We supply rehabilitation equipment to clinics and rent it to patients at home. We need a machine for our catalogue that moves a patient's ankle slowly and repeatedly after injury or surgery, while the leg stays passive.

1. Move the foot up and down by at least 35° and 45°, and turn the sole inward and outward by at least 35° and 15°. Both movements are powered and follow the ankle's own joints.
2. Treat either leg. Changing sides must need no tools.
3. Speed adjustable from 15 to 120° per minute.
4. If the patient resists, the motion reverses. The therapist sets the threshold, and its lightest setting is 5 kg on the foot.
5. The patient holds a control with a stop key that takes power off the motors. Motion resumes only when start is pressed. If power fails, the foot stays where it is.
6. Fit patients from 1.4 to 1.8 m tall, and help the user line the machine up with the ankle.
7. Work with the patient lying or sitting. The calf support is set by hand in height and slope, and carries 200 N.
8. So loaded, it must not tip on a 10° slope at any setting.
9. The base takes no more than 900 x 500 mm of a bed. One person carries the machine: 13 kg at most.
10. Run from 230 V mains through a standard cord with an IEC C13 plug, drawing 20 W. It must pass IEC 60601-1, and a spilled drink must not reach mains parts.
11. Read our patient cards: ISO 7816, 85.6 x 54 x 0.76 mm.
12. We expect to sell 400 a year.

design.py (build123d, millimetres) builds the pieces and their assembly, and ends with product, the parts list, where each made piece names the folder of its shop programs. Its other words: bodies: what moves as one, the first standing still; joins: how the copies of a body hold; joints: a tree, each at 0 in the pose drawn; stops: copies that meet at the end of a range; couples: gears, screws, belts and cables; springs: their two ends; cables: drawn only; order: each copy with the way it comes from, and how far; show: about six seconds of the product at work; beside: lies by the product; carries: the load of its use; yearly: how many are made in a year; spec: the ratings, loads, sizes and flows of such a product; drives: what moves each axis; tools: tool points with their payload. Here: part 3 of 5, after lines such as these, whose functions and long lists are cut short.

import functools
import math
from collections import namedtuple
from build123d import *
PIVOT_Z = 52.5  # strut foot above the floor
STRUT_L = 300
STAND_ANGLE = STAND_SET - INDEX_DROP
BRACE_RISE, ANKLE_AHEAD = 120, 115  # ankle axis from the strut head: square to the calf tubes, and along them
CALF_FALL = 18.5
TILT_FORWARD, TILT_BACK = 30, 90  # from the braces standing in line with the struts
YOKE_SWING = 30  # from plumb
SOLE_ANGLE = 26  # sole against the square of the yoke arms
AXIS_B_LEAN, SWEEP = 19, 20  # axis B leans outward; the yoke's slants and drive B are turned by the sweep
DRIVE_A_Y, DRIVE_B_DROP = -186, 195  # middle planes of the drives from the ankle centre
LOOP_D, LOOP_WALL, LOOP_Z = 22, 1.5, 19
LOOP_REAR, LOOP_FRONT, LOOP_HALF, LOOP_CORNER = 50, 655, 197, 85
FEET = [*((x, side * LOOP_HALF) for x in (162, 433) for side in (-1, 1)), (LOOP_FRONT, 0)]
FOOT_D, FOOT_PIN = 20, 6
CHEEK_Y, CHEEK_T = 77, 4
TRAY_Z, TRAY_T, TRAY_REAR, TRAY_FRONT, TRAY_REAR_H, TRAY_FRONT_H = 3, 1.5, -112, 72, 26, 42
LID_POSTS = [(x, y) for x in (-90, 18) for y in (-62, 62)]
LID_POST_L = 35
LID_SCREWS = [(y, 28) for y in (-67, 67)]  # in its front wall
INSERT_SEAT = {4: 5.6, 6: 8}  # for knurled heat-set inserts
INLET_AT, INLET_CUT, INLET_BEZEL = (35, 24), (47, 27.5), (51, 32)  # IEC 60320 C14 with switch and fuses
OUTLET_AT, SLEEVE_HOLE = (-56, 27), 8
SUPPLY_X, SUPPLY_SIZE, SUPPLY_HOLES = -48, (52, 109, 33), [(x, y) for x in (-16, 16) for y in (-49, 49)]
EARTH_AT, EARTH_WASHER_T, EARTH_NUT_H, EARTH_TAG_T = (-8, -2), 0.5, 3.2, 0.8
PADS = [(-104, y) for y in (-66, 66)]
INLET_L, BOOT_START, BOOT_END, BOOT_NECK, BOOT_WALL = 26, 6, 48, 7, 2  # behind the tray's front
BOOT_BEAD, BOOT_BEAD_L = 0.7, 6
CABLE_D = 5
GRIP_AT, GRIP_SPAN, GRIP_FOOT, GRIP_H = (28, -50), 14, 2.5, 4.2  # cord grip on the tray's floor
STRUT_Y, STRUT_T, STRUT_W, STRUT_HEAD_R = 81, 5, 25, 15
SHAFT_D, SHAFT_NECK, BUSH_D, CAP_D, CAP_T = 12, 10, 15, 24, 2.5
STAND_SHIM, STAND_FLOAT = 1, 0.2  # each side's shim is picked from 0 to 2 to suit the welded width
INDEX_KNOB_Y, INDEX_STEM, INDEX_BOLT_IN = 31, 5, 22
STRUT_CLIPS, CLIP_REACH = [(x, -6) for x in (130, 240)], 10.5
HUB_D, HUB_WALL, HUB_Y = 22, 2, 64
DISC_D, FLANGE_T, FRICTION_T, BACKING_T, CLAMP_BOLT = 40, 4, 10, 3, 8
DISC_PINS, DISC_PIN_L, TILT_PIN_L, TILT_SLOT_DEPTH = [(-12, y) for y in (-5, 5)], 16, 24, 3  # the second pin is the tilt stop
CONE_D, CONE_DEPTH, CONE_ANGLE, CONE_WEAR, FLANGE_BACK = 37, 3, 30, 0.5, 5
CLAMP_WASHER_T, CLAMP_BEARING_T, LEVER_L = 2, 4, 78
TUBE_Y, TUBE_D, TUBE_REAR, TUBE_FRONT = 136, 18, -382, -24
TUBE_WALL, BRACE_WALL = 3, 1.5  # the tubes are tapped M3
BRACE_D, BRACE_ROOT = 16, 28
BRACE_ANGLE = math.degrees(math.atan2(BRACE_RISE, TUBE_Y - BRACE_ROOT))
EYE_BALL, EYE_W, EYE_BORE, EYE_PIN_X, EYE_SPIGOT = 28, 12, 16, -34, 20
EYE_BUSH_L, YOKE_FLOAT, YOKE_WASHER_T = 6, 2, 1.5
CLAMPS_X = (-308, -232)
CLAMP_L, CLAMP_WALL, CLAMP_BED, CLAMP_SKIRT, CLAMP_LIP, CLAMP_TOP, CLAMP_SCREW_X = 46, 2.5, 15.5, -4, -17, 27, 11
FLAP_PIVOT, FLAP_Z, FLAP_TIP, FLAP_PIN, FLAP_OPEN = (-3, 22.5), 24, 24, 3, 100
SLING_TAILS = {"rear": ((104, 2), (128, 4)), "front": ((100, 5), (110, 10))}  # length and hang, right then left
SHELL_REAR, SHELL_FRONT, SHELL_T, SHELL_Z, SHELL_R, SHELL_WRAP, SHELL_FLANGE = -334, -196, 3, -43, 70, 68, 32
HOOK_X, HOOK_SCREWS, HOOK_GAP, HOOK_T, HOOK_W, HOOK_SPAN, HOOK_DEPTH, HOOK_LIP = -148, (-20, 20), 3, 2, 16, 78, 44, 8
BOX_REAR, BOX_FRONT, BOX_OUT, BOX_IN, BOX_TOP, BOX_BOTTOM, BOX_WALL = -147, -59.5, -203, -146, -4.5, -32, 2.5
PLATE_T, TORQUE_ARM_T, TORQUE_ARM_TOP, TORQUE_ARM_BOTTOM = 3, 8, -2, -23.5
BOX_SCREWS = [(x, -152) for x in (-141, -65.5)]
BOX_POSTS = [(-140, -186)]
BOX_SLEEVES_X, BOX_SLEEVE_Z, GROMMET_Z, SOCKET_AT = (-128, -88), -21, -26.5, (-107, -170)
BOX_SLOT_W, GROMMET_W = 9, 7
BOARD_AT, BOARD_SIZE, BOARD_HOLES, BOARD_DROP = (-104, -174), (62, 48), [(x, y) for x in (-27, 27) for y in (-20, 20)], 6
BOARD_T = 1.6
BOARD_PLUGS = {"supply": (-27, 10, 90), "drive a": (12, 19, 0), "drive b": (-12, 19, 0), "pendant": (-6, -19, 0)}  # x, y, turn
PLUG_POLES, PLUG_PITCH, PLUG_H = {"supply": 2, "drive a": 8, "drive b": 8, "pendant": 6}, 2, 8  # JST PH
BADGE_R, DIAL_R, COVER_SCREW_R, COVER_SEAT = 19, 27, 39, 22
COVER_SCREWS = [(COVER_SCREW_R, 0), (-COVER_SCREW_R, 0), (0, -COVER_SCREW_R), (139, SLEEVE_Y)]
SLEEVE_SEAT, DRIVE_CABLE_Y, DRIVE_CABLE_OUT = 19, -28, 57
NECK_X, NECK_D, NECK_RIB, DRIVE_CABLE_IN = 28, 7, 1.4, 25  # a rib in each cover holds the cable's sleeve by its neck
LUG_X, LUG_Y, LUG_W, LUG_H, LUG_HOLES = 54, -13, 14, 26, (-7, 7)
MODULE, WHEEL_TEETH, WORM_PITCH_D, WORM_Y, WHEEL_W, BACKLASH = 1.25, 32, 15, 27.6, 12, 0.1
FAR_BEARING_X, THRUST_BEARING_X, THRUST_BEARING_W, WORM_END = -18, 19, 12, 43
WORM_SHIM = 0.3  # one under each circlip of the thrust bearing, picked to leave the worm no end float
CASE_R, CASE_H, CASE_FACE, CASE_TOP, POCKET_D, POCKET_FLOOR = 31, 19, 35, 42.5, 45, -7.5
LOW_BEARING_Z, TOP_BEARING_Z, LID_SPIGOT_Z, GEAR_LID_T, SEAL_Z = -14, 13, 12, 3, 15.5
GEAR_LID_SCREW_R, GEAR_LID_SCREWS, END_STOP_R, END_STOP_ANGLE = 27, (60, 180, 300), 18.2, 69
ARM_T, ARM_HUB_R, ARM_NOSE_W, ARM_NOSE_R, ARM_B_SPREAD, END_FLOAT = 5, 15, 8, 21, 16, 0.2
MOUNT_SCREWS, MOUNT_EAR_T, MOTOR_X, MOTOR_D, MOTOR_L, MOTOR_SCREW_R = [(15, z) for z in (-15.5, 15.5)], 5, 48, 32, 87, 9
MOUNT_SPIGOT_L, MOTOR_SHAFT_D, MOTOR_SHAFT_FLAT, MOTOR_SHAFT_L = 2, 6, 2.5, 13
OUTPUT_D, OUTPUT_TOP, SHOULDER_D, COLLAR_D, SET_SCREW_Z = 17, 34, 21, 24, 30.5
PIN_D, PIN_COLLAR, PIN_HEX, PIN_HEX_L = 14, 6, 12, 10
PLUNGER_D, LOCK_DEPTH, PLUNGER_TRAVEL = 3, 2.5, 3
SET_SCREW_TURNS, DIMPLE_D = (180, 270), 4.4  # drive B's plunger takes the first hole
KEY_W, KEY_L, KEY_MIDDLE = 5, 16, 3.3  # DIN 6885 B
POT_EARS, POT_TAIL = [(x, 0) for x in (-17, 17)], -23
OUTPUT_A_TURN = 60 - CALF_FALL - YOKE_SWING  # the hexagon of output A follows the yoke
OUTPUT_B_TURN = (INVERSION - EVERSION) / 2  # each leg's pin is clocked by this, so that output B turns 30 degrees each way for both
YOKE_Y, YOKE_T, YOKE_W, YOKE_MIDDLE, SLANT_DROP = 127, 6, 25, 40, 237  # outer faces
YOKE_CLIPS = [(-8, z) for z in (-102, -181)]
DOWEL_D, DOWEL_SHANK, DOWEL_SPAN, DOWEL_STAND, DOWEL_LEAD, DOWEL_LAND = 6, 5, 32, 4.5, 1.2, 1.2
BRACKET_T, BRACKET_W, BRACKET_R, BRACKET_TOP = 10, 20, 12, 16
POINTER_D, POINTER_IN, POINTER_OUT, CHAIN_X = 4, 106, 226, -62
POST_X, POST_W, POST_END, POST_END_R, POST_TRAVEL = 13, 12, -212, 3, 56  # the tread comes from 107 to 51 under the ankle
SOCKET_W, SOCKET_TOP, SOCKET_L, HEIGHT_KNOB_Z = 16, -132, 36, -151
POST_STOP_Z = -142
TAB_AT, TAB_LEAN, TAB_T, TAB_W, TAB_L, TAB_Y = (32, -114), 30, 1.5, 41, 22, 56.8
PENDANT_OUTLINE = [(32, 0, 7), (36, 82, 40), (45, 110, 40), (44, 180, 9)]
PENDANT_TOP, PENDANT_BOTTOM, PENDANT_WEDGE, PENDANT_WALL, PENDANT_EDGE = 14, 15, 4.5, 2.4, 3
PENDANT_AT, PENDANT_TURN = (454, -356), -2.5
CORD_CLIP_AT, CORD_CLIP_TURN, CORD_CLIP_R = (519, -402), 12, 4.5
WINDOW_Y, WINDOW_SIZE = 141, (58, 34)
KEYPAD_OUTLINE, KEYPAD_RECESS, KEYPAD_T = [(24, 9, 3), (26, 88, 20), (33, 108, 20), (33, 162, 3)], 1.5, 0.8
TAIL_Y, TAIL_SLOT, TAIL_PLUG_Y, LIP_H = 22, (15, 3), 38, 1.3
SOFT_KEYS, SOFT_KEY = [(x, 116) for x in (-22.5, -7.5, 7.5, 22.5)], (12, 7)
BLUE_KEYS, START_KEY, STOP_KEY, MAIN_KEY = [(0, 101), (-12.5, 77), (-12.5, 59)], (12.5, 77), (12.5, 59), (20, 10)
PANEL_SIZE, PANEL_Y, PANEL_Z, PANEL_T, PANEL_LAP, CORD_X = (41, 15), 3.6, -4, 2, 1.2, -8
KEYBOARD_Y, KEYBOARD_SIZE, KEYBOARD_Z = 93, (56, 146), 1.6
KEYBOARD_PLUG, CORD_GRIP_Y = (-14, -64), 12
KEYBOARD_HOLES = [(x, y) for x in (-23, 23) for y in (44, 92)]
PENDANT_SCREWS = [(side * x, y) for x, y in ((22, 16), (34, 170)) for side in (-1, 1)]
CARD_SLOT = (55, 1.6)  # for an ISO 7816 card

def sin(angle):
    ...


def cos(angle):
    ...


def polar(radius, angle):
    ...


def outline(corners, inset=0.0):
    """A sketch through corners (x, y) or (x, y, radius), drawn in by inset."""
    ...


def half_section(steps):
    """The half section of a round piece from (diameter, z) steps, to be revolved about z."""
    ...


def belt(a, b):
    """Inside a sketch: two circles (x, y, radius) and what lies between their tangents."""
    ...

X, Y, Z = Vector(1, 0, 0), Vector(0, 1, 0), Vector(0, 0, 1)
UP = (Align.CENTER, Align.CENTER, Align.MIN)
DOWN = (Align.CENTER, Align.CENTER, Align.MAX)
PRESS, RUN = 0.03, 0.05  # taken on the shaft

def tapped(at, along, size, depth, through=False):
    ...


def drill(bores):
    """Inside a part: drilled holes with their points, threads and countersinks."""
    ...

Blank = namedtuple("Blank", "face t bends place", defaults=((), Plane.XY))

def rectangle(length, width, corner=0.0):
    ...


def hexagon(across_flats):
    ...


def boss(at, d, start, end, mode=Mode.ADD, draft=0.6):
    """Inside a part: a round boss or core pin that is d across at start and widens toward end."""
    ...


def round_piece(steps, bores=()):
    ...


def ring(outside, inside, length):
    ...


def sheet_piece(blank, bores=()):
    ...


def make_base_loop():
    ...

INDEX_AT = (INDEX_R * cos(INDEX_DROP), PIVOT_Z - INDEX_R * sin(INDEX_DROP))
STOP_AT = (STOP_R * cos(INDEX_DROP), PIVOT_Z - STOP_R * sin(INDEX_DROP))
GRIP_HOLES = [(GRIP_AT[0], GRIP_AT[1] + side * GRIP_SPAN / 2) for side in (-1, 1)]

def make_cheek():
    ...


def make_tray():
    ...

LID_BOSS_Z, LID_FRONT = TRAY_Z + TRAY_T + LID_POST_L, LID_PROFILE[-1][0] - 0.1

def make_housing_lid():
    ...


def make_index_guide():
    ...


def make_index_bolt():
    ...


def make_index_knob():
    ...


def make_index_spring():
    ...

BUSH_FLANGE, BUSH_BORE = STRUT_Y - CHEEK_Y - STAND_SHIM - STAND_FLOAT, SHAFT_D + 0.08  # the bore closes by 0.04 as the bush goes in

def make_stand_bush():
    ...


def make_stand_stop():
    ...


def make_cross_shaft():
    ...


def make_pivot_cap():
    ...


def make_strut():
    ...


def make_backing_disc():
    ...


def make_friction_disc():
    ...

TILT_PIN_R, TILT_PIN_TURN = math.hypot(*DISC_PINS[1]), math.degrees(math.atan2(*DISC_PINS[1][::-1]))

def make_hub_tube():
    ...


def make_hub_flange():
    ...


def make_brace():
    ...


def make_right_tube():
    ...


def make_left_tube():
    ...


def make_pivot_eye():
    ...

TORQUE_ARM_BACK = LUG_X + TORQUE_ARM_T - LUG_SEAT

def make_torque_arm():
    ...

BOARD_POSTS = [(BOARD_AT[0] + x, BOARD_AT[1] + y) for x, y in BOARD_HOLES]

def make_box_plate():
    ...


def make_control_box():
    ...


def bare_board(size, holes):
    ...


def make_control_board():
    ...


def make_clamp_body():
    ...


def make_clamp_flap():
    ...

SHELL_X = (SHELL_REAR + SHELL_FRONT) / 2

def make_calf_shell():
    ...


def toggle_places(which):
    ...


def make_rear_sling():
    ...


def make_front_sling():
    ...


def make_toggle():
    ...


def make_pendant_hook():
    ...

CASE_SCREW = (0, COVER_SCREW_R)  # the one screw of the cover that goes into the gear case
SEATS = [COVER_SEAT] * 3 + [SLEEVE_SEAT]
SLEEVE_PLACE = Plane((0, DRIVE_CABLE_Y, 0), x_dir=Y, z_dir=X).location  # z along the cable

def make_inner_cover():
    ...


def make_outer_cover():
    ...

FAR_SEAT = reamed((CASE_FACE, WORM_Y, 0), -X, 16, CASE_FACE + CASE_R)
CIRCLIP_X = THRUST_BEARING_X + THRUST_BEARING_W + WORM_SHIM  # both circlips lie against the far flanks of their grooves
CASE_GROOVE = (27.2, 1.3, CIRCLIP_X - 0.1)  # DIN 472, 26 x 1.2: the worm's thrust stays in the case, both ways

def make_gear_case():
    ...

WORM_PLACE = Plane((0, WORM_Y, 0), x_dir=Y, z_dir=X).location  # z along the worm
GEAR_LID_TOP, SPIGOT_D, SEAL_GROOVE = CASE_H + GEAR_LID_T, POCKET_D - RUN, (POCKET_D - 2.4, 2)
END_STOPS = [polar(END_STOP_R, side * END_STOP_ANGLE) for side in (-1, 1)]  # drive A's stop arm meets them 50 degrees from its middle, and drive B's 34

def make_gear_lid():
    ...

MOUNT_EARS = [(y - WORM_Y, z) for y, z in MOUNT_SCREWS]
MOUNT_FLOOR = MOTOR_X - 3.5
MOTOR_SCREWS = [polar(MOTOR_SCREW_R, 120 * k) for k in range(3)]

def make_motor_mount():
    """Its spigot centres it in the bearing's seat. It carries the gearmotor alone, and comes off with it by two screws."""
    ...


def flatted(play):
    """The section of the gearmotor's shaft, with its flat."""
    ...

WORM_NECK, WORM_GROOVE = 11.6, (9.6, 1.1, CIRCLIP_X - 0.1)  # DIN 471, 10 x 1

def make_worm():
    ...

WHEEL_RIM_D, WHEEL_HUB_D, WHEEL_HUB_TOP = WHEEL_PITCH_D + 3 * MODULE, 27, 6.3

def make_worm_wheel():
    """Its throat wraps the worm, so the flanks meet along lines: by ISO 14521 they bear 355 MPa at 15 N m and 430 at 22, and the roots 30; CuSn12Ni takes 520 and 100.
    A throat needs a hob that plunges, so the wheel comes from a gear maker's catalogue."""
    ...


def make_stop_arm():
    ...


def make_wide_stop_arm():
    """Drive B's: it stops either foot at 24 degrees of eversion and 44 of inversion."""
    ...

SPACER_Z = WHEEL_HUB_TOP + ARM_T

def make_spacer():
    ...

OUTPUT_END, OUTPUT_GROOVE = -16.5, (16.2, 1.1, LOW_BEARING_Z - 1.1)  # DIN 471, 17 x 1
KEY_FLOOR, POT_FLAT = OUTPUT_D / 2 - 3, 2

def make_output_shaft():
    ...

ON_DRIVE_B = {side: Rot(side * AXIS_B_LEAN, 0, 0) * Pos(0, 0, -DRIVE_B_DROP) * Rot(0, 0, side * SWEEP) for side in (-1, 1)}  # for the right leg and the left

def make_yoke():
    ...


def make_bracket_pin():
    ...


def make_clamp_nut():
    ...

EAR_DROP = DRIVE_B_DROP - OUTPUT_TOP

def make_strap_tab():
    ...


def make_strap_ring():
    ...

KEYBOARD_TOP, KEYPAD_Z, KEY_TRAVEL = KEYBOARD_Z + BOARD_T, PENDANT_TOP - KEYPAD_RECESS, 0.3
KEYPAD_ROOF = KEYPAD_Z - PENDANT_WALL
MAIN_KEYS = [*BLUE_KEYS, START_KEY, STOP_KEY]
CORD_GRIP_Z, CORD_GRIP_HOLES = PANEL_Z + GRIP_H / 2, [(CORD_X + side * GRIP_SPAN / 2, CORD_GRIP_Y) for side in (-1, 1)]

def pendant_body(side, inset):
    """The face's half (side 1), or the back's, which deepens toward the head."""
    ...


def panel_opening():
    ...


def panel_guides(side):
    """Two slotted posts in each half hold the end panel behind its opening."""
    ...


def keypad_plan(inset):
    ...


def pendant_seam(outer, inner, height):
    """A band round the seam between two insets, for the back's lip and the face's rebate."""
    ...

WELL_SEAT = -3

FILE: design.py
def back_wells():
    with BuildPart() as wells:
        for at in PENDANT_SCREWS:
            boss(at, 6, WELL_SEAT, -35)
    return wells.part


def make_pendant_back():
    with BuildPart() as posts:
        for at in PENDANT_SCREWS:
            boss(at, 8.6, 0, -35)
        add(pendant_body(-1, PENDANT_WALL / 2), mode=Mode.INTERSECT)
    with BuildPart() as back:
        add(pendant_body(-1, 0))
        add(pendant_body(-1, PENDANT_WALL), mode=Mode.SUBTRACT)
        add([posts.part, panel_guides(-1), pendant_seam(PENDANT_WALL / 2 + 0.15, PENDANT_WALL, LIP_H)])
        add(back_wells(), mode=Mode.SUBTRACT)
        with Locations(PENDANT_SCREWS):
            Cylinder(3.2 / 2, 10, mode=Mode.SUBTRACT)
        extrude(Plane.XZ * panel_opening(), 4, both=True, mode=Mode.SUBTRACT)
        with Locations((0, PENDANT_OUTLINE[-1][1], 0)):
            Box(CARD_SLOT[0], 8, 2 * CARD_SLOT[1], mode=Mode.SUBTRACT)
    return back.part


def end_panel_blank():
    with BuildSketch() as panel:
        with Locations((0, PANEL_Z)):
            RectangleRounded(*(size + 2 * PANEL_LAP for size in PANEL_SIZE), 1)
        with Locations((CORD_X, PANEL_Z)):
            Circle(SLEEVE_HOLE / 2, mode=Mode.SUBTRACT)
    return Blank(panel.face(), PANEL_T)


def make_end_panel():
    return sheet_piece(end_panel_blank())


def make_key_board():
    return bare_board(KEYBOARD_SIZE, [(x, y - KEYBOARD_Y) for x, y in KEYBOARD_HOLES])


# ---------------------------------------------------------------- Bought parts

def screw(d, length, head, socket=0.0):
    """Shank toward -z under a head of (diameter, z) steps, with a hexagon socket."""
    with BuildPart() as part:
        revolve(half_section([(0, -length), (0.8 * d, -length), (d, 0.1 * d - length), *head, (0, head[-1][1])]), Axis.Z)
        if socket:
            extrude(Pos(0, 0, head[-1][1]) * hexagon(socket), 0.35 * d, dir=-Z, mode=Mode.SUBTRACT)
    return part.part


def cap_screw(d, length):  # ISO 4762
    head = {3: 5.5, 4: 7, 8: 13}[d]
    return screw(d, length, [(d, 0), (head, 0), (head, 0.9 * d), (0.9 * head, d)], {3: 2.5, 4: 3, 8: 6}[d])


def button_screw(d, length):  # ISO 7380
    head, height = {3: 5.7, 4: 7.6, 5: 9.5, 6: 10.5}[d], 0.55 * d
    return screw(d, length, [(d, 0), (head, 0), (head, 0.15 * height), (0.8 * head, 0.75 * height, 0.4 * d), (0.48 * head, height)], {3: 2, 4: 2.5, 5: 3, 6: 4}[d])


def sunk_screw(d, length):  # ISO 10642
    return screw(d, length, [(d, -0.62 * d), (2.24 * d, 0)], {3: 2, 5: 3}[d])


CONE_TIP = (0.5 + RUN - DIMPLE_D) / 2  # from the pin's collar


def make_set_screw():  # ISO 4027 M5 x 8
    with BuildPart() as part:
        revolve(half_section([(0, CONE_TIP), (0.5, CONE_TIP), (5, CONE_TIP + 2.25), (5, CONE_TIP + 8), (0, CONE_TIP + 8)]), Axis.Z)
        extrude(Pos(0, 0, CONE_TIP + 8) * hexagon(2.5), 2, dir=-Z, mode=Mode.SUBTRACT)
    return part.part


PLUNGER_SEAT, PLUNGER_L = (COLLAR_D - PIN_D + RUN) / 2, 14  # from the pin's collar


def make_plunger():
    with BuildPart() as body:
        extrude(Pos(0, 0, PLUNGER_SEAT) * hexagon(6), PLUNGER_L - PLUNGER_SEAT)
        revolve(half_section([(0, 0.3), (4.4, 0.3), (5, 0.6), (5, PLUNGER_SEAT), (0, PLUNGER_SEAT)]), Axis.Z)
        Cylinder(PLUNGER_D / 2 + 0.03, 2 * PLUNGER_L, mode=Mode.SUBTRACT)
    return body.part


def make_plunger_bolt():
    with BuildPart() as bolt:
        revolve(half_section([(0, -LOCK_DEPTH), (PLUNGER_D - 0.8, -LOCK_DEPTH), (PLUNGER_D, 0.4 - LOCK_DEPTH), (PLUNGER_D, PLUNGER_L), (4, PLUNGER_L), (4, PLUNGER_L + 4), (0, PLUNGER_L + 4)]), Axis.Z)
        with Locations((0, 0, PLUNGER_L + 9)):
            Torus(7, 0.6, rotation=(90, 0, 0))
    return bolt.part


def cross_recess(top):
    """Inside a screw: the recess in its head."""
    for turn in (0, 90):
        with Locations((0, 0, top)):
            Box(2.8, 0.7, 2.4, rotation=(0, 0, turn), mode=Mode.SUBTRACT)


def make_hook_screw():  # ISO 7046 M3 x 8
    with BuildPart() as part:
        add(screw(3, 8, [(3, -1.5), (5.5, -0.25), (5.5, 0)]))
        cross_recess(0)
    return part.part


def make_flap_pin():  # DIN 1476 3 x 6
    return screw(FLAP_PIN, 6, [(FLAP_PIN, 0), (5.2, 0), (4.4, 1.4, 2), (1.6, 1.9)])


def tapping_screw(length):
    with BuildPart() as part:
        revolve(half_section([(0, -length), (0.6, -length), (2.9, 2.3 - length), (2.9, 0), (5.5, 0), (5.5, 1.4), (3.6, 2.4), (0, 2.4)]), Axis.Z)
        cross_recess(2.4)
    return part.part


def nut(d, across_flats, height):
    with BuildPart() as part:
        extrude(hexagon(across_flats), height)
        Cylinder(d / 2, 3 * height, mode=Mode.SUBTRACT)
    return part.part


def dowel(d, length):  # ISO 2338 and 8734
    return round_piece([(0, 0), (0.8 * d, 0), (d, 0.1 * d), (d, length - 0.1 * d), (0.8 * d, length), (0, length)])


def locating_pin(diamond):
    """It seats on its shoulder at z = 0. The diamond's two lands face across the line of the pins, so their pitch may be 0.18 out."""
    d, shank = DOWEL_D - 0.03, BRACKET_T - 2
    with BuildPart() as pin:
        revolve(half_section([(0, 0), (d, 0), (d, DOWEL_STAND - DOWEL_LEAD), (d - 2 * DOWEL_LEAD, DOWEL_STAND), (0, DOWEL_STAND)]), Axis.Z)
        if diamond:
            flank = [(d / 2, DOWEL_LAND / 2), (0, DOWEL_SHANK / 2)]
            extrude(outline([*flank, *((-x, y) for x, y in flank[:1]), *((-x, -y) for x, y in flank), (d / 2, -DOWEL_LAND / 2)]), DOWEL_STAND, mode=Mode.INTERSECT)
        revolve(half_section([(0, -shank), (DOWEL_SHANK - 1, -shank), (DOWEL_SHANK, 0.5 - shank), (DOWEL_SHANK, 0), (0, 0)]), Axis.Z)
    return pin.part


def insert(d, length):
    """Its knurls stand 0.35 beyond the seat and melt into it; they are left off."""
    return round_piece([(d, -length), (INSERT_SEAT[d] + PRESS, -length), (INSERT_SEAT[d] + PRESS, 0), (d, 0)])


def bearing(bore, outside, width):
    """Inner and outer ring."""
    parting = bore + 0.32 * (outside - bore)
    return ring(parting, bore, width), ring(outside, parting + 0.5, width)


def circlip(inside, outside, t=1):  # DIN 471 and 472
    with BuildPart() as clip:
        add(ring(outside, inside, t))
        with Locations((outside / 2, 0, 0)):
            Box(outside, 1.5, 4, mode=Mode.SUBTRACT)
    return clip.part


def make_seal():
    with BuildPart() as seal:
        Torus(SEAL_GROOVE[0] / 2 + 0.7, 0.75)
    return seal.part


def make_sealing_cap():
    """Closes the bore behind the floating bearing; only its rim faces the outer ring."""
    d = FAR_SEAT.d + PRESS
    return round_piece([(0, -3), (d - 2, -3), (d - 2, 0), (d - 0.6, 0), (d, -0.3), (d, -4), (0, -4)])


def make_key():
    with BuildPart() as key:
        with Locations((KEY_FLOOR + KEY_W / 2, 0, KEY_MIDDLE)):
            Box(KEY_W, KEY_W, KEY_L)
    return key.part


MOTOR_SOCKET = Plane((-11, 0, MOTOR_L - 4.5), x_dir=Y, z_dir=-X).location

def header(poles):
    """A JST PH socket, standing on z = 0; the slot in its wall keys the plug."""
    length = PLUG_PITCH * (poles - 1)
    with BuildPart() as socket:
        Box(length + 3.9, 4.5, 6, align=UP)
        with Locations((0, 0, 1.5)):
            Box(length + 2.9, 3.5, 6, align=UP, mode=Mode.SUBTRACT)
            with Locations((0, -2, 0)):
                Box(length, 2, 6, align=UP, mode=Mode.SUBTRACT)
    return socket.part


def header_plug(poles):
    length = PLUG_PITCH * (poles - 1)
    with BuildPart() as plug:
        with Locations((0, 0, 1.5)):
            Box(length + 2.9 + PRESS, 3.5 + PRESS, PLUG_H - 1.5, align=UP)
            with Locations((0, -1.25, 0)):
                Box(length - 0.4, 2, PLUG_H - 1.5, align=UP)
        with Locations((0, 0, PLUG_H)):
            Box(length + 3.8, 4.5, 1.5, align=DOWN)
    return plug.part


def make_gearmotor():
    """Planetary head, motor and encoder, from the mounting face; one socket takes all six leads."""
    steps = [(6.2, -2), (11.95, -2), (11.95, 0), (MOTOR_D, 0), (MOTOR_D, 36), (30, 36), (30, MOTOR_L - 9), (26, MOTOR_L - 9), (26, MOTOR_L), (0, MOTOR_L), (0, 8), (6.2, 8)]
    with BuildPart() as motor:
        revolve(half_section(steps), Axis.Z)
        with Locations(MOTOR_SOCKET):
            Box(30, 6, 6, align=UP, mode=Mode.SUBTRACT)
            add(header(6))
        drill([tapped((*at, 0), Z, 3, 6) for at in MOTOR_SCREWS])
    return motor.part


def make_gearmotor_shaft():
    with BuildPart() as shaft:
        revolve(half_section([(0, -2.5), (MOTOR_SHAFT_D - 0.02, -2.5), (MOTOR_SHAFT_D - 0.02, 7.8), (0, 7.8)]), Axis.Z)
        extrude(flatted(-0.02), MOTOR_SHAFT_L, dir=-Z)
        chamfer(shaft.faces().sort_by(Axis.Z)[0].edges(), 0.3)
    return shaft.part


def make_potentiometer():
    with BuildPart() as pot:
        with Locations((0, 0, POT_TAIL)):
            Cylinder(11, 6, align=UP)
        with BuildSketch(Plane.XY.offset(-CASE_H)):
            SlotCenterToCenter(2 * POT_EARS[1][0], 8)
            with Locations(POT_EARS):
                Circle(3.2 / 2, mode=Mode.SUBTRACT)
        extrude(amount=-1.5)
        Cylinder(5.1, 60, mode=Mode.SUBTRACT)
    return pot.part


def make_potentiometer_rotor():
    with BuildPart() as rotor:
        with BuildSketch(Plane.XY.offset(POT_TAIL)):
            Circle(5)
            Circle(3, mode=Mode.SUBTRACT)
            with Locations((POT_FLAT + 1, 0)):
                Rectangle(2, 5)
        extrude(amount=5.8)
    return rotor.part


def make_drive_sleeve():
    """Its collar lies behind the covers' rib, and its shoulder before it."""
    inner, outer, neck, body = NECK_X - NECK_RIB / 2 - 0.05, NECK_X + NECK_RIB / 2 + 0.05, NECK_D + 0.2, SLEEVE_HOLE + 0.4
    return round_piece([(CABLE_D, DRIVE_CABLE_IN), (10, DRIVE_CABLE_IN), (10, inner), (neck, inner), (neck, outer), (body, outer), (body, DRIVE_CABLE_OUT - 14), (7, DRIVE_CABLE_OUT), (CABLE_D, DRIVE_CABLE_OUT)])


def make_cable_sleeve():
    """Its neck grips a wall of up to 2.5 at z = 0."""
    return round_piece([(CABLE_D, -4.5), (SLEEVE_HOLE, -4.5), (SLEEVE_HOLE + 1.4, -2.6), (SLEEVE_HOLE + 0.2, -2.6), (SLEEVE_HOLE + 0.2, 0), (9.6, 0), (7.4, 28), (CABLE_D, 28)])


def make_cord_grip():
    """A bridge over a cord that runs along y: screwed down on its feet, it squeezes the sheath by 0.8."""
    with BuildPart() as grip:
        with BuildSketch():
            SlotCenterToCenter(GRIP_SPAN, 6)
            with GridLocations(GRIP_SPAN, 0, 2, 1):
                Circle(3.2 / 2, mode=Mode.SUBTRACT)
        extrude(amount=GRIP_FOOT)
        for half, top, mode in ((CABLE_D / 2 + 1.5, GRIP_H + 1.8, Mode.ADD), (CABLE_D / 2, GRIP_H, Mode.SUBTRACT)):
            extrude(Plane.XZ * outline([(-half, 0), (half, 0), (half, top, 2), (-half, top, 2)]), 3, both=True, mode=mode)
    return grip.part


def slide_block(width, below, above):
    """Inside a part: the block of a cable's sleeve. It fills a slot in the box's wall, which lies under z = 0, and has a flange behind it."""
    for wide, z, depth in ((width + 0.1, 0, BOX_WALL), (width + 3, -BOX_WALL, 1.2)):
        extrude(Pos(0, (above - below) / 2, z) * rectangle(wide, above + below), depth, dir=-Z)


def make_box_sleeve():
    with BuildPart() as sleeve:
        slide_block(BOX_SLOT_W, BOX_SLOT_W / 2, BOX_TOP - BOX_SLEEVE_Z)
        revolve(half_section([(0, 0), (BOX_SLOT_W + 2, 0), (BOX_SLOT_W + 2, 1.5), (9.6, 1.5), (7.4, 28), (0, 28)]), Axis.Z)
        Cylinder(CABLE_D / 2, 60, mode=Mode.SUBTRACT)
    return sleeve.part


def make_grommet():
    below, above = GROMMET_Z - BOX_BOTTOM - BOX_WALL, TORQUE_ARM_BOTTOM - GROMMET_Z
    with BuildPart() as grommet:
        slide_block(GROMMET_W, below, above)
        extrude(Pos(0, (above - below) / 2) * rectangle(GROMMET_W + 3, above + below), 1.2)
        Cylinder(CABLE_D / 2, 20, mode=Mode.SUBTRACT)
    return grommet.part


def make_foot():
    with BuildPart() as foot:
        revolve(half_section([(0, 0), (FOOT_D - 2, 0), (FOOT_D, 1), (FOOT_D, 5), (14, 13), (0, 13)]), Axis.Z)
        with Locations((0, 0, LOOP_Z)):
            Cylinder(LOOP_D / 2, 30, rotation=(0, 90, 0), mode=Mode.SUBTRACT)
        revolve(half_section([(0, 5), (FOOT_PIN + 0.3, 5), (FOOT_PIN + 0.3, 15), (FOOT_PIN - 1, 17), (0, 17)]), Axis.Z)
    return foot.part


def make_supply():
    with BuildPart() as supply:
        Box(*SUPPLY_SIZE, align=UP)
        for side in (-1, 1):  # the terminals' steps
            with Locations((0, side * SUPPLY_SIZE[1] / 2, 14)):
                Box(60, 22, 30, align=UP, mode=Mode.SUBTRACT)
        drill([tapped((*at, 0), Z, 3, 7) for at in SUPPLY_HOLES])
    return supply.part


C14_AT = -10
C13_FACE = [(-11.5, -8, 2), (11.5, -8, 2), (11.5, 3, 1), (6.5, 8, 1), (-6.5, 8, 1), (-11.5, 3, 1)]  # IEC 60320


def make_inlet():
    with BuildPart() as inlet:
        extrude(rectangle(*INLET_BEZEL, 1.5), 5)
        extrude(rectangle(*INLET_CUT, 1), -INLET_L)
        for side in (-1, 1):  # snap lugs
            with Locations((0, side * INLET_CUT[1] / 2, -TRAY_T)):
                Box(12, 0.8, 3, align=DOWN)
        extrude(Pos(C14_AT, 0, 5) * outline(C13_FACE), -16, mode=Mode.SUBTRACT)
        with Locations((8, 0, 5)):  # fuse drawer
            Box(7, 24, 1.2)
        with Locations((18, 0, 5)):  # rocker
            Box(9, 18, 3, rotation=(8, 0, 0))
    return inlet.part


def make_inlet_boot():
    """The bead in its mouth is stretched over the inlet's body. It shuts the terminals in, and the three leads leave by its neck."""
    with BuildPart() as boot:
        for wall, mode in ((BOOT_WALL, Mode.ADD), (0, Mode.SUBTRACT)):
            extrude(Pos(0, 0, -BOOT_START) * rectangle(*(size + 2 * wall for size in INLET_CUT), 1 + wall), BOOT_END - BOOT_WALL + wall - BOOT_START, dir=-Z, mode=mode)
            with Locations((0, 0, -BOOT_END - BOOT_NECK)):
                Cylinder(4 + wall, BOOT_NECK + BOOT_WALL - wall, align=UP, mode=mode)
        with BuildSketch(Plane.XY.offset(-BOOT_START)):
            RectangleRounded(*INLET_CUT, 1)
            RectangleRounded(*(size - 2 * BOOT_BEAD for size in INLET_CUT), 1, mode=Mode.SUBTRACT)
        extrude(amount=-BOOT_BEAD_L)
    return boot.part


def make_mains_plug():
    with BuildPart() as plug:
        extrude(outline(C13_FACE, -0.02), -16.5)
        loft([Pos(0, 0, z) * rectangle(w, h, r) for z, w, h, r in ((0, 30, 22, 3), (15, 30, 22, 4), (33, 13, 12, 5))], ruled=True)
        revolve(half_section([(0, 32), (11, 32), (9.5, 45), (13, 46), (13, 47.5), (0, 47.5)]), Axis.Z)
        with Locations((0, 0, 20)):
            Cylinder(3.2, 30, align=UP, mode=Mode.SUBTRACT)
    return plug.part


def make_lid_post():
    with BuildPart() as post:
        extrude(hexagon(7), LID_POST_L)
        with Locations((0, 0, LID_POST_L)):
            Cylinder(2, 6, align=UP)
        drill([tapped((0, 0, 0), Z, 4, 9)])
    return post.part


def make_earth_tag():
    with BuildPart() as tag:
        with BuildSketch():
            belt((0, 0, 4), (12, 0, 2))
            Circle(4.3 / 2, mode=Mode.SUBTRACT)
        extrude(amount=EARTH_TAG_T)
    return tag.part


def make_cable_clip():
    with BuildPart() as clip:
        with BuildSketch():
            belt((0, 0, 4), (0, -CLIP_REACH + 3, 4))
            Circle(3.2 / 2, mode=Mode.SUBTRACT)
        extrude(amount=1.5)
        with Locations((0, -CLIP_REACH - 0.5, 1)):
            Cylinder(4, 8, rotation=(0, 90, 0))
            Cylinder(2.8, 10, rotation=(0, 90, 0), mode=Mode.SUBTRACT)
    return clip.part


def make_clamp_lever():
    with BuildPart() as lever:
        revolve(half_section([(0, 0), (14, 0), (14, 7), (20, 7), (20, 29, 3), (12, 29), (11, 36, 2), (0, 36)]), Axis.Z)
        loft([Plane((x, 0, z), x_dir=Y, z_dir=X) * rectangle(w, h, 3) for x, z, w, h in ((4, 20, 14, 13), (LEVER_L, 42, 9, 7.5))])
        drill([tapped((0, 0, 0), Z, CLAMP_BOLT, 22)])
    return lever.part


def knob(d, height, hub, stud, lobes):
    """A hand knob on an M6 stud; its hub bears at z = 0."""
    with BuildPart() as part:
        with BuildSketch(Plane.XY.offset(hub)):
            Circle(d / 2)
            with PolarLocations(d * 0.8, lobes):
                Circle(d * 0.33, mode=Mode.SUBTRACT)
        extrude(amount=height)
        fillet(part.edges().group_by(Axis.Z)[-1], 1.5)
        revolve(half_section([(0, -stud), (5, -stud), (6, 0.5 - stud), (6, 0), (14, 0), (15, hub + 1), (0, hub + 1)]), Axis.Z)
    return part.part


def make_wing_knob():
    """On an M6 stud, its wings along x. Its hub bears at z = 0 through a captive thrust bearing, which is drawn as part of it."""
    with BuildPart() as part:
        extrude(Plane.XZ * outline([(-7, 9), (7, 9), (30, 13, 4), (30, 25, 7), (-30, 25, 7), (-30, 13, 4)]), 6, both=True)
        fillet(part.edges().group_by(Axis.Y)[0] + part.edges().group_by(Axis.Y)[-1], 1.5)
        revolve(half_section([(0, -16), (5, -16), (6, -15.5), (6, 0), (17, 0), (17, 5), (14, 5.5), (15, 24, 1.5), (0, 24)]), Axis.Z)
    return part.part


def make_tube_plug():
    inside = TUBE_D - 2 * TUBE_WALL
    return round_piece([(0, 6), (TUBE_D, 6, 2), (TUBE_D, 0), (inside + 0.06, 0), (inside + 0.06, -10), (inside - 1, -11), (inside - 4, -11), (inside - 4, 2), (0, 2)])


def make_eye_bush():
    """Short and easy on its pin, so that it bears a degree of misalignment."""
    bore = PIN_D + 0.08
    return round_piece([(bore, -1), (22, -1), (22, 0), (EYE_BORE + PRESS, 0), (EYE_BORE + PRESS, EYE_BUSH_L - 1.5), (EYE_BORE - 0.6, EYE_BUSH_L - 1), (bore, EYE_BUSH_L - 1)])


def make_saddle_washer():
    with BuildPart() as washer:
        add(ring(12, 3.4, TUBE_D / 2 + HOOK_GAP))
        Cylinder(TUBE_D / 2, 20, rotation=(0, 90, 0), mode=Mode.SUBTRACT)
    return washer.part


def make_pendant_socket():
    """Round, six poles; the floor of the box lies between z = 0 and its nut."""
    return round_piece([(12, 4), (19, 4), (19, 0), (16, 0), (16, -BOX_WALL - 6), (12, -BOX_WALL - 7.5), (0, -BOX_WALL - 7.5), (0, -2), (12, -2)])


def make_pendant_plug():
    return round_piece([(0, -1.8), (12, -1.8), (12, 4), (17, 4), (17, 7), (19.5, 7.5), (19.5, 17), (17, 18), (17, 22), (16, 23), (15.5, 38), (12, 41), (10, 41), (10, 35), (0, 35)])


def make_plug_boot():
    return round_piece([(CABLE_D, 35), (10.2, 35), (10.2, 41), (11, 41), (7.4, 67), (CABLE_D, 67)])


def make_cord_clip():
    """Holds the cord to a sheet: a collar along x and a pair of sprung jaws."""
    with BuildPart() as clip:
        Cylinder(CORD_CLIP_R, 10, rotation=(0, 90, 0))
        extrude(Plane.YZ * outline([(2, -CORD_CLIP_R), (30, -CORD_CLIP_R, 1), (30, 3, 1), (16, 9, 6), (8, 5), (2, 3)]), 5, both=True)
        Cylinder(CABLE_D / 2, 12, rotation=(0, 90, 0), mode=Mode.SUBTRACT)
    return clip.part


KEY_Z = KEYPAD_Z + KEYPAD_T - KEY_TRAVEL


def make_keypad():
    """One foil seals the face: its domes and its clear window are part of it, and its keys lie 0.4 under the rim."""
    with BuildPart() as foil:
        with BuildSketch(Plane.XY.offset(KEYPAD_Z)):
            add(keypad_plan(0.2))
            with Locations((0, WINDOW_Y)):
                RectangleRounded(*WINDOW_SIZE, 1, mode=Mode.SUBTRACT)
        extrude(amount=KEYPAD_T)
        with BuildSketch(Plane.XY.offset(KEY_Z - KEY_TRAVEL)):
            for places, (width, height) in ((SOFT_KEYS, SOFT_KEY), (MAIN_KEYS, MAIN_KEY)):
                with Locations(places):
                    Ellipse(width / 2 + 0.03, height / 2 + 0.03)
        extrude(amount=KEYPAD_T, mode=Mode.SUBTRACT)
    return foil.part


def make_keypad_window():
    with BuildPart() as window:
        extrude(Pos(0, WINDOW_Y, KEYPAD_Z) * rectangle(*WINDOW_SIZE, 1), KEYPAD_T)
    return window.part


def key_dome(width, height):
    with BuildPart() as key:
        with BuildSketch():
            Ellipse(width / 2, height / 2)
        extrude(amount=2 * KEY_TRAVEL)
    return key.part


def make_display():
    with BuildPart() as display:
        Box(WINDOW_SIZE[0] + 4, WINDOW_SIZE[1] + 5, KEYPAD_ROOF - KEYBOARD_TOP - 0.4, align=UP)
        extrude(rectangle(WINDOW_SIZE[0] - 0.6, WINDOW_SIZE[1] - 0.6, 1), KEYPAD_Z - KEYBOARD_TOP - 0.5)
    return display.part


def make_card_reader():
    with BuildPart() as reader:
        Box(58, 40, 7, align=DOWN)
        with Locations((0, 3, -KEYBOARD_Z - CARD_SLOT[1] / 2)):
            Box(54.4, 40, 1, mode=Mode.SUBTRACT)  # ISO 7816, 54 x 0.76
    return reader.part


# ---------------------------------------------------------------- Where everything stands

WORLD = Location()
STAND = Pos(0, 0, PIVOT_Z) * Rot(0, -STAND_ANGLE, 0)
HEAD = STAND * Pos(STRUT_L, 0, 0)
HUB = HEAD * Rot(0, STAND_ANGLE + CALF_FALL, 0)
CALF = HUB * Pos(ANKLE_AHEAD, 0, BRACE_RISE)
YOKE = CALF * Rot(0, -CALF_FALL - YOKE_SWING, 0)
FOOT = YOKE * Rot(0, -SOLE_ANGLE, 0)
DRIVE_A = CALF * Plane((0, DRIVE_A_Y, 0), x_dir=-X, z_dir=Y).location
DRIVE_B = YOKE * ON_DRIVE_B[1]
DRIVES = (DRIVE_A, DRIVE_B)
TURNS = (OUTPUT_A_TURN, OUTPUT_B_TURN)
OUTPUTS = [drive * Rot(0, 0, turn) for drive, turn in zip(DRIVES, TURNS)]
MOTORS = [drive * WORM_PLACE for drive in DRIVES]
WORMS = [motor * Rot(0, 0, WHEEL_TEETH * turn) for motor, turn in zip(MOTORS, TURNS)]
SIDES = (-1, 1)
FLAT = Rot(90, 0, 0)  # stands a plate upright, its thickness toward -y


def at(point, way, x_dir=None):
    return Plane(point, x_dir=x_dir, z_dir=way).location


def across(y, side, x_dir=X):
    """On the y axis, facing outward."""
    return at((0, side * y, 0), side * Y, x_dir)


def plate(y, t, side):
    """A plate that fills y to y + t on that side."""
    return Pos(0, side * (y + t / 2) + t / 2, 0) * FLAT


LOCKS = [[place * Rot(0, 0, turn) * at(((PIN_D - RUN) / 2, 0, SET_SCREW_Z), X, -Y) for turn in SET_SCREW_TURNS] for place in OUTPUTS]
SET_SCREWS, PIN_LOCK = LOCKS[0], LOCKS[1][0]
FLANGES = [HUB * Rot(0, (TILT_BACK - TILT_FORWARD) / 2 - TILT_PIN_TURN, 0) * across(HUB_Y, side, -side * X) for side in SIDES]
CLAMPS = [CALF * Pos(x, side * TUBE_Y, 0) * Rot(0, 0, 90 - 90 * side) for side in SIDES for x in CLAMPS_X]
EYES = [CALF * at((0, side * TUBE_Y, 0), X, Z) for side in SIDES]
BRACES = [HUB * Plane((0, side * BRACE_ROOT, 0), x_dir=(0, side * cos(BRACE_ANGLE), sin(BRACE_ANGLE)), z_dir=side * X).location for side in SIDES]
CLIPS = [*(STAND * at((x, -STRUT_Y, z), Y, -X) for x, z in STRUT_CLIPS), *(YOKE * at((x, YOKE_T - YOKE_Y, z), Y, Z) for x, z in YOKE_CLIPS)]
HOOK = CALF * at((HOOK_X, TUBE_Y + TUBE_D / 2 + HOOK_GAP, 0), Y, X)
CONTROL = CALF * at((*BOARD_AT, BOX_TOP + PLATE_T - BOARD_DROP), -Z, X)
HEADERS = {name: CONTROL * Pos(x, y, BOARD_T) * Rot(0, 0, turn) for name, (x, y, turn) in BOARD_PLUGS.items()}
MOTOR_PLUGS = [motor * Pos(0, 0, MOTOR_X) * MOTOR_SOCKET for motor in MOTORS]
EARTH = Pos(*EARTH_AT, TRAY_Z + TRAY_T)  # a pad that is masked from the powder
EARTH_TAG_Z = EARTH_WASHER_T + EARTH_NUT_H
EARTH_LEVELS = (0, EARTH_TAG_Z + EARTH_TAG_T)  # a toothed washer and a nut bond the stud to the tray; a second pair holds the tag
SOCKET = CALF * at((*SOCKET_AT, BOX_BOTTOM), -Z, X)
INLET = at((TRAY_FRONT, *INLET_AT), X, Y)
INSTEP = FOOT * Pos(TAB_AT[0], 0, TAB_AT[1]) * Rot(0, TAB_LEAN, 0)
TABS = [INSTEP * across(TAB_Y, side, -side * X) for side in SIDES]
EARS = [YOKE * Rot(side * AXIS_B_LEAN, 0, 0) * Pos(0, 0, -EAR_DROP) * Rot(0, 0, side * (SWEEP + OUTPUT_B_TURN)) * Rot(180, 0, 0) for side in SIDES]
HEIGHT_KNOB = FOOT * at((POST_X + SOCKET_W / 2, 0, HEIGHT_KNOB_Z), X, Z)
POST_STOP = FOOT * at((POST_X, SOCKET_W / 2, POST_STOP_Z), Y)
NUT_H, STOP_NUT_H, KNOB_STAND = 5, 3, 6

PENDANT_HEEL = Vector(25, 3.6, PENDANT_EDGE - PENDANT_BOTTOM - 0.3)  # centre of the rounding at the corner that touches the floor
PENDANT_GAP, PENDANT_RISE = -LOOP_HALF - PENDANT_AT[1], LOOP_Z - PENDANT_EDGE
PENDANT_LEAN = math.degrees(math.atan2(PENDANT_RISE, PENDANT_GAP) + math.asin((LOOP_D / 2 + PENDANT_EDGE) / math.hypot(PENDANT_RISE, PENDANT_GAP)))
PENDANT = Pos(*PENDANT_AT, PENDANT_EDGE + 0.03) * Rot(PENDANT_LEAN, 0, 0) * Rot(0, 0, PENDANT_TURN) * Rot(PENDANT_WEDGE, 0, 0) * Pos(-PENDANT_HEEL)
PANEL = PENDANT * Pos(0, PANEL_Y + PANEL_T, 0) * FLAT
GRIPS = [at((*GRIP_AT, TRAY_Z + TRAY_T), Z, Y), PENDANT * at((CORD_X, CORD_GRIP_Y, CORD_GRIP_Z), -Z, -X)]
CORD_CLIP = Pos(*CORD_CLIP_AT, CORD_CLIP_R) * Rot(0, 0, CORD_CLIP_TURN)


if __name__ == "__main__":
    cheek, strut, stand_bush, pivot_cap, index_bolt, index_knob = make_cheek(), make_strut(), make_stand_bush(), make_pivot_cap(), make_index_bolt(), make_index_knob()
    backing_disc, friction_disc, hub_flange, brace, pivot_eye = make_backing_disc(), make_friction_disc(), make_hub_flange(), make_brace(), make_pivot_eye()
    clamp_body, clamp_flap, toggle, clamp_nut, bracket_pin = make_clamp_body(), make_clamp_flap(), make_toggle(), make_clamp_nut(), make_bracket_pin()
    inner_cover, outer_cover, gear_case, gear_lid, motor_mount = make_inner_cover(), make_outer_cover(), make_gear_case(), make_gear_lid(), make_motor_mount()
    worm, worm_wheel, output_shaft, strap_tab, strap_ring = make_worm(), make_worm_wheel(), make_output_shaft(), make_strap_tab(), make_strap_ring()
    soft_key, main_key, foot, lid_post, cable_clip, cable_sleeve = key_dome(*SOFT_KEY), key_dome(*MAIN_KEY), make_foot(), make_lid_post(), make_cable_clip(), make_cable_sleeve()
    gearmotor, gearmotor_shaft, pot, pot_rotor = make_gearmotor(), make_gearmotor_shaft(), make_potentiometer(), make_potentiometer_rotor()
    output_bearing, thrust_bearing, far_bearing = bearing(17, 30, 7), bearing(10, 26, THRUST_BEARING_W), bearing(8, 16, 5)
    m3x6, m3x8, m4x8, flap_pin = button_screw(3, 6), button_screw(3, 8), button_screw(4, 8), make_flap_pin()
    stand_stop, spacer, box_sleeve, cord_grip = make_stand_stop(), make_spacer(), make_box_sleeve(), make_cord_grip()
    clinch_nut = round_piece([(3, -0.9), (4.2, -0.9), (4.2, 0), (6.3, 0), (6.3, 1.5), (3, 1.5)])
    sunk3x8, sunk3x10, tapping32, tapping9 = sunk_screw(3, 8), sunk_screw(3, 10), tapping_screw(32), tapping_screw(9.5)

    assembly = Compound(children=[
        Pos(0, 0, LOOP_Z) * make_base_loop(),  # Base loop-1
        *[plate(CHEEK_Y - CHEEK_T, CHEEK_T, side) * cheek for side in SIDES],  # Cheek
        Pos(0, 0, TRAY_Z) * make_tray(),  # Tray-1
        at((INDEX_AT[0], 0, INDEX_AT[1]), -Y, X) * make_index_guide(),  # Index guide-1
        *[Pos(x, y, 0) * Rot(0, 0, 90 * (y == 0)) * foot for x, y in FEET],  # Foot
        *[Pos(x, y, TRAY_Z) * round_piece([(0, -3), (8.4, -3), (10, 0), (0, 0)]) for x, y in PADS],  # Pad
        Pos(*EARTH_AT, TRAY_Z) * round_piece([(0, 0), (4, 0), (4, 12), (0, 12)]),  # Earth stud-1
        EARTH * Pos(0, 0, EARTH_TAG_Z) * make_earth_tag(),  # Earth tag-1
        *[EARTH * Pos(0, 0, z) * ring(8, 4.3, EARTH_WASHER_T) for z in EARTH_LEVELS],  # Earth washer
        *[EARTH * Pos(0, 0, z + EARTH_WASHER_T) * nut(4, 7, EARTH_NUT_H) for z in EARTH_LEVELS],  # Earth nut
        Pos(SUPPLY_X, 0, TRAY_Z + TRAY_T) * make_supply(),  # Power supply-1
        *[at((SUPPLY_X + x, y, TRAY_Z), -Z) * m3x6 for x, y in SUPPLY_HOLES],  # Supply screw
        INLET * make_inlet(),  # Mains inlet-1
        INLET * make_inlet_boot(),  # Inlet boot-1
        INLET * Pos(C14_AT, 0, 5.5) * make_mains_plug(),  # Mains plug-1
        at((TRAY_FRONT, *OUTLET_AT), X) * cable_sleeve,  # Cable sleeve-1
        PANEL * Pos(CORD_X, PANEL_Z, PANEL_T) * cable_sleeve,  # Cable sleeve-2
        *[place * cord_grip for place in GRIPS],  # Cord grip
        *[at((x, y, TRAY_Z), -Z) * clinch_nut for x, y in GRIP_HOLES],  # Grip nut
        *[Pos(x, y, TRAY_Z + TRAY_T + GRIP_FOOT) * m3x6 for x, y in GRIP_HOLES],  # Grip screw
        make_housing_lid(),  # Housing lid-1
        *[at((x, y, LID_BOSS_Z), -Z) * insert(4, 6) for x, y in LID_POSTS],  # Lid insert
        *[Pos(x, y, TRAY_Z + TRAY_T) * lid_post for x, y in LID_POSTS],  # Lid post
        *[at((x, y, TRAY_Z), -Z) * m4x8 for x, y in LID_POSTS],  # Lid screw
        *[at((TRAY_FRONT - TRAY_T, y, z), -X) * clinch_nut for y, z in LID_SCREWS],  # Tray nut
        *[at((LID_FRONT + 0.03, y, z), X) * button_screw(3, 10) for y, z in LID_SCREWS],  # Front screw
        *[Pos(0, 0, PIVOT_Z) * across(CHEEK_Y, side) * stand_bush for side in SIDES],  # Stand bush
        *[Pos(0, 0, PIVOT_Z) * across(CHEEK_Y + BUSH_FLANGE, side) * ring(18, SHAFT_D + 0.1, STAND_SHIM) for side in SIDES],  # Stand shim
        *[Pos(STOP_AT[0], 0, STOP_AT[1]) * across(0, side) * stand_stop for side in SIDES],  # Stand stop
        *[Pos(INDEX_AT[0], 0, INDEX_AT[1]) * across(0, side, -side * X) * index_bolt for side in SIDES],  # Index bolt
        Pos(INDEX_AT[0], 0, INDEX_AT[1]) * across(-INDEX_BOLT_IN, 1) * make_index_spring(),  # Index spring-1
        *[Pos(INDEX_AT[0], side * INDEX_KNOB_Y, INDEX_AT[1]) * index_knob for side in SIDES],  # Index knob

        STAND * FLAT * make_cross_shaft(),  # Cross shaft-1
        *[STAND * plate(STRUT_Y, STRUT_T, side) * strut for side in SIDES],  # Strut
        *[STAND * across(STRUT_Y + STRUT_T, side) * pivot_cap for side in SIDES],  # Pivot cap
        *[STAND * across(STRUT_Y + STRUT_T + CAP_T, side) * button_screw(6, 12) for side in SIDES],  # Pivot screw
        *[place * cable_clip for place in CLIPS],  # Cable clip
        *[place * Pos(0, 0, 1.5) * m3x6 for place in CLIPS],  # Clip screw
        *[HEAD * plate(STRUT_Y - BACKING_T, BACKING_T, side) * backing_disc for side in SIDES],  # Backing disc
        *[HEAD * across(HUB_Y + FLANGE_T, side) * friction_disc for side in SIDES],  # Friction disc
        *[HEAD * Pos(x, 0, z) * across(STRUT_Y + STRUT_T - DISC_PIN_L, side) * dowel(4, DISC_PIN_L) for side in SIDES for x, z in DISC_PINS[:1]],  # Disc pin
        *[HEAD * Pos(x, 0, z) * across(STRUT_Y + STRUT_T - TILT_PIN_L, side) * dowel(4, TILT_PIN_L) for side in SIDES for x, z in DISC_PINS[1:]],  # Tilt stop
        HEAD * across(STRUT_Y + STRUT_T, -1) * ring(16.6, 8.7, 2.5),  # Lock washer-1
        HEAD * across(STRUT_Y + STRUT_T, 1) * ring(24, 8.4, CLAMP_WASHER_T),  # Clamp washer-1
        HEAD * across(STRUT_Y + STRUT_T + CLAMP_WASHER_T, 1) * ring(21, 8.1, CLAMP_BEARING_T),  # Clamp bearing-1
        HEAD * across(STRUT_Y + STRUT_T + 2.5, -1) * cap_screw(CLAMP_BOLT, 200),  # Clamp bolt-1
        HEAD * across(STRUT_Y + STRUT_T + CLAMP_WASHER_T + CLAMP_BEARING_T, 1, -X) * make_clamp_lever(),  # Clamp lever-1

        HUB * across(FLANGE_BACK - HUB_Y, 1) * make_hub_tube(),  # Hub tube-1
        *[place * hub_flange for place in FLANGES],  # Hub flange
        *[place * brace for place in BRACES],  # Brace
        CALF * Pos(0, -TUBE_Y, 0) * make_right_tube(),  # Right tube-1
        CALF * Pos(0, TUBE_Y, 0) * make_left_tube(),  # Left tube-1
        CALF * make_box_plate(),  # Box plate-1
        CALF * make_torque_arm(),  # Torque arm-1
        *[CALF * at((TUBE_REAR, side * TUBE_Y, 0), -X) * make_tube_plug() for side in SIDES],  # Tube plug
        *[place * pivot_eye for place in EYES],  # Pivot eye
        *[CALF * Pos(EYE_PIN_X, 0, 0) * across(TUBE_Y - TUBE_D / 2, side) * ring(4, 2.4, TUBE_D) for side in SIDES],  # Eye pin
        *[CALF * across(TUBE_Y - EYE_W / 2, side) * make_eye_bush() for side in SIDES],  # Eye bush
        *[place * clamp_body for place in CLAMPS],  # Clamp body
        *[place * Pos(side * CLAMP_SCREW_X, 0, CLAMP_BED - 0.14) * sunk3x10 for place in CLAMPS for side in SIDES],  # Clamp screw
        *[place * clamp_flap for place in CLAMPS],  # Clamp flap
        *[place * at((side * CLAMP_L / 2, *FLAP_PIVOT), side * X) * flap_pin for place in CLAMPS for side in SIDES],  # Flap pin
        CALF * Pos(SHELL_X, 0, SHELL_Z) * make_calf_shell(),  # Calf shell-1
        CALF * Pos(CLAMPS_X[0], 0, SHELL_Z) * make_rear_sling(),  # Rear sling-1
        CALF * Pos(CLAMPS_X[1], 0, SHELL_Z) * make_front_sling(),  # Front sling-1
        *[CALF * Pos(x, 0, SHELL_Z) * place * toggle for x, which in zip(CLAMPS_X, SLING_TAILS) for place in toggle_places(which)],  # Toggle
        HOOK * make_pendant_hook(),  # Pendant hook-1
        *[HOOK * Pos(x, 0, -TUBE_D / 2 - HOOK_GAP) * make_saddle_washer() for x in HOOK_SCREWS],  # Saddle washer

        *[HOOK * Pos(x, 0, HOOK_T) * make_hook_screw() for x in HOOK_SCREWS],  # Hook screw
        CALF * at((CHAIN_X, TUBE_Y + TUBE_D / 2 + 0.8, 0), Y) * m3x6,  # Chain screw-1
        CALF * at((CHAIN_X, TUBE_Y + TUBE_D / 2, 0), Y, -Z) * Rot(0, 0, CALF_FALL) * make_earth_tag(),  # Chain tag-1
        CALF * make_control_box(),  # Control box-1
        *[CALF * Pos(x, y, BOX_TOP + PLATE_T) * m3x8 for x, y in BOX_SCREWS],  # Box screw
        *[CALF * at((x, y, BOX_BOTTOM), -Z) * m3x8 for x, y in BOX_POSTS],  # Box screw
        *[CALF * at((x, y, BOX_TOP + PLATE_T), -Z) * ring(4.2, 3, BOX_TOP + PLATE_T - BOX_BOTTOM - BOX_WALL) for x, y in BOX_POSTS],  # Box post
        *[CALF * at((x, y, BOX_TOP + PLATE_T), -Z) * ring(4.2, 3, BOARD_DROP) for x, y in BOARD_POSTS],  # Board post
        CONTROL * make_control_board(),  # Control board-1
        *[CONTROL * Pos(x, y, BOARD_T) * m3x6 for x, y in BOARD_HOLES],  # Board screw
        HEADERS["supply"] * header(PLUG_POLES["supply"]),  # Supply socket-1
        HEADERS["supply"] * header_plug(PLUG_POLES["supply"]),  # Supply plug-1
        *[HEADERS[name] * header(PLUG_POLES[name]) for name in ("drive a", "drive b")],  # Drive socket
        *[HEADERS[name] * header_plug(PLUG_POLES[name]) for name in ("drive a", "drive b")],  # Drive plug
        HEADERS["pendant"] * header(PLUG_POLES["pendant"]),  # Lead socket-1
        HEADERS["pendant"] * header_plug(PLUG_POLES["pendant"]),  # Lead plug-1
        *[CALF * at((x, BOX_IN, BOX_SLEEVE_Z), Y, -X) * box_sleeve for x in BOX_SLEEVES_X],  # Box sleeve
        CALF * at((BOX_FRONT, DRIVE_A_Y, GROMMET_Z), X, Y) * make_grommet(),  # Grommet-1
        SOCKET * make_pendant_socket(),  # Pendant socket-1
        SOCKET * Pos(0, 0, -BOX_WALL - 3) * nut(16, 19, 3),  # Socket nut-1
        SOCKET * make_pendant_plug(),  # Pendant plug-1
        SOCKET * make_plug_boot(),  # Plug boot-1
        *[DRIVE_A * at((TORQUE_ARM_BACK, LUG_Y, z), X) * button_screw(5, 16) for z in LUG_HOLES],  # Lug screw

        *[drive * gear_case for drive in DRIVES],  # Gear case
        *[drive * gear_lid for drive in DRIVES],  # Gear lid
        *[drive * Pos(0, 0, SEAL_Z) * make_seal() for drive in DRIVES],  # Lid seal
        *[drive * Pos(*polar(GEAR_LID_SCREW_R, a), GEAR_LID_TOP - 0.04) * sunk3x8 for drive in DRIVES for a in GEAR_LID_SCREWS],  # Gear lid screw
        *[drive * Pos(x, y, GEAR_LID_TOP - 14) * dowel(4, 14) for drive in DRIVES for x, y in END_STOPS],  # End stop
        *[motor * motor_mount for motor in MOTORS],  # Motor mount
        *[motor * Pos(x, y, CASE_FACE + MOUNT_EAR_T) * cap_screw(4, 12) for motor in MOTORS for x, y in MOUNT_EARS],  # Mount screw
        *[motor * Pos(0, 0, MOTOR_X) * gearmotor for motor in MOTORS],  # Gearmotor
        *[motor * at((x, y, MOUNT_FLOOR), -Z) * cap_screw(3, 8) for motor in MOTORS for x, y in MOTOR_SCREWS],  # Motor screw
        *[place * Pos(0, 0, MOTOR_X) * gearmotor_shaft for place in WORMS],  # Gearmotor shaft
        *[place * worm for place in WORMS],  # Worm
        *[place * header_plug(6) for place in MOTOR_PLUGS],  # Motor plug
        *[place * Pos(0, 0, THRUST_BEARING_X) * thrust_bearing[0] for place in WORMS],  # Thrust bearing inner
        *[place * Pos(0, 0, THRUST_BEARING_X) * thrust_bearing[1] for place in MOTORS],  # Thrust bearing outer
        *[place * Pos(0, 0, CIRCLIP_X - WORM_SHIM) * ring(14, 10.1, WORM_SHIM) for place in WORMS],  # Worm shim
        *[place * Pos(0, 0, CIRCLIP_X - WORM_SHIM) * ring(25.9, 19, WORM_SHIM) for place in MOTORS],  # Case shim
        *[place * Pos(0, 0, CIRCLIP_X) * circlip(WORM_GROOVE[0], 13.6) for place in WORMS],  # Worm circlip
        *[place * Pos(0, 0, CIRCLIP_X) * circlip(21.6, CASE_GROOVE[0], 1.2) for place in MOTORS],  # Case circlip
        *[place * Pos(0, 0, FAR_BEARING_X) * far_bearing[0] for place in WORMS],  # Far bearing inner
        *[place * Pos(0, 0, FAR_BEARING_X) * far_bearing[1] for place in MOTORS],  # Far bearing outer
        *[place * Pos(0, 0, FAR_BEARING_X - END_FLOAT) * make_sealing_cap() for place in MOTORS],  # Sealing cap
        *[place * output_shaft for place in OUTPUTS],  # Output shaft
        *[place * worm_wheel for place in OUTPUTS],  # Worm wheel
        *[place * make_key() for place in OUTPUTS],  # Wheel key
        OUTPUTS[0] * Pos(0, 0, WHEEL_HUB_TOP) * make_stop_arm(),  # Stop arm-1
        OUTPUTS[1] * Pos(0, 0, WHEEL_HUB_TOP) * make_wide_stop_arm(),  # Wide stop arm-1
        *[place * Pos(0, 0, SPACER_Z) * spacer for place in OUTPUTS],  # Spacer
        *[place * Pos(0, 0, z) * output_bearing[0] for place in OUTPUTS for z in (LOW_BEARING_Z, TOP_BEARING_Z)],  # Output bearing inner
        *[place * Pos(0, 0, z) * output_bearing[1] for place in DRIVES for z in (LOW_BEARING_Z, TOP_BEARING_Z)],  # Output bearing outer
        *[place * Pos(0, 0, LOW_BEARING_Z - 1) * circlip(OUTPUT_GROOVE[0], 20.8) for place in OUTPUTS],  # Output circlip
        *[place * make_set_screw() for place in SET_SCREWS],  # Set screw
        PIN_LOCK * make_plunger(),  # Plunger-1
        PIN_LOCK * make_plunger_bolt(),  # Plunger bolt-1
        *[drive * pot for drive in DRIVES],  # Potentiometer
        *[place * pot_rotor for place in OUTPUTS],  # Potentiometer rotor
        *[drive * at((x, y, -CASE_H - 1.5), -Z) * m3x6 for drive in DRIVES for x, y in POT_EARS],  # Potentiometer screw
        *[drive * inner_cover for drive in DRIVES],  # Inner cover
        *[drive * outer_cover for drive in DRIVES],  # Outer cover
        *[drive * Pos(x, y, seat) * tapping32 for drive in DRIVES for (x, y), seat in zip(COVER_SCREWS, SEATS)],  # Cover screw
        *[drive * Pos(*CASE_SCREW, COVER_SEAT) * m3x8 for drive in DRIVES],  # Case screw
        *[drive * SLEEVE_PLACE * make_drive_sleeve() for drive in DRIVES],  # Drive sleeve

        YOKE * make_yoke(),  # Yoke-1
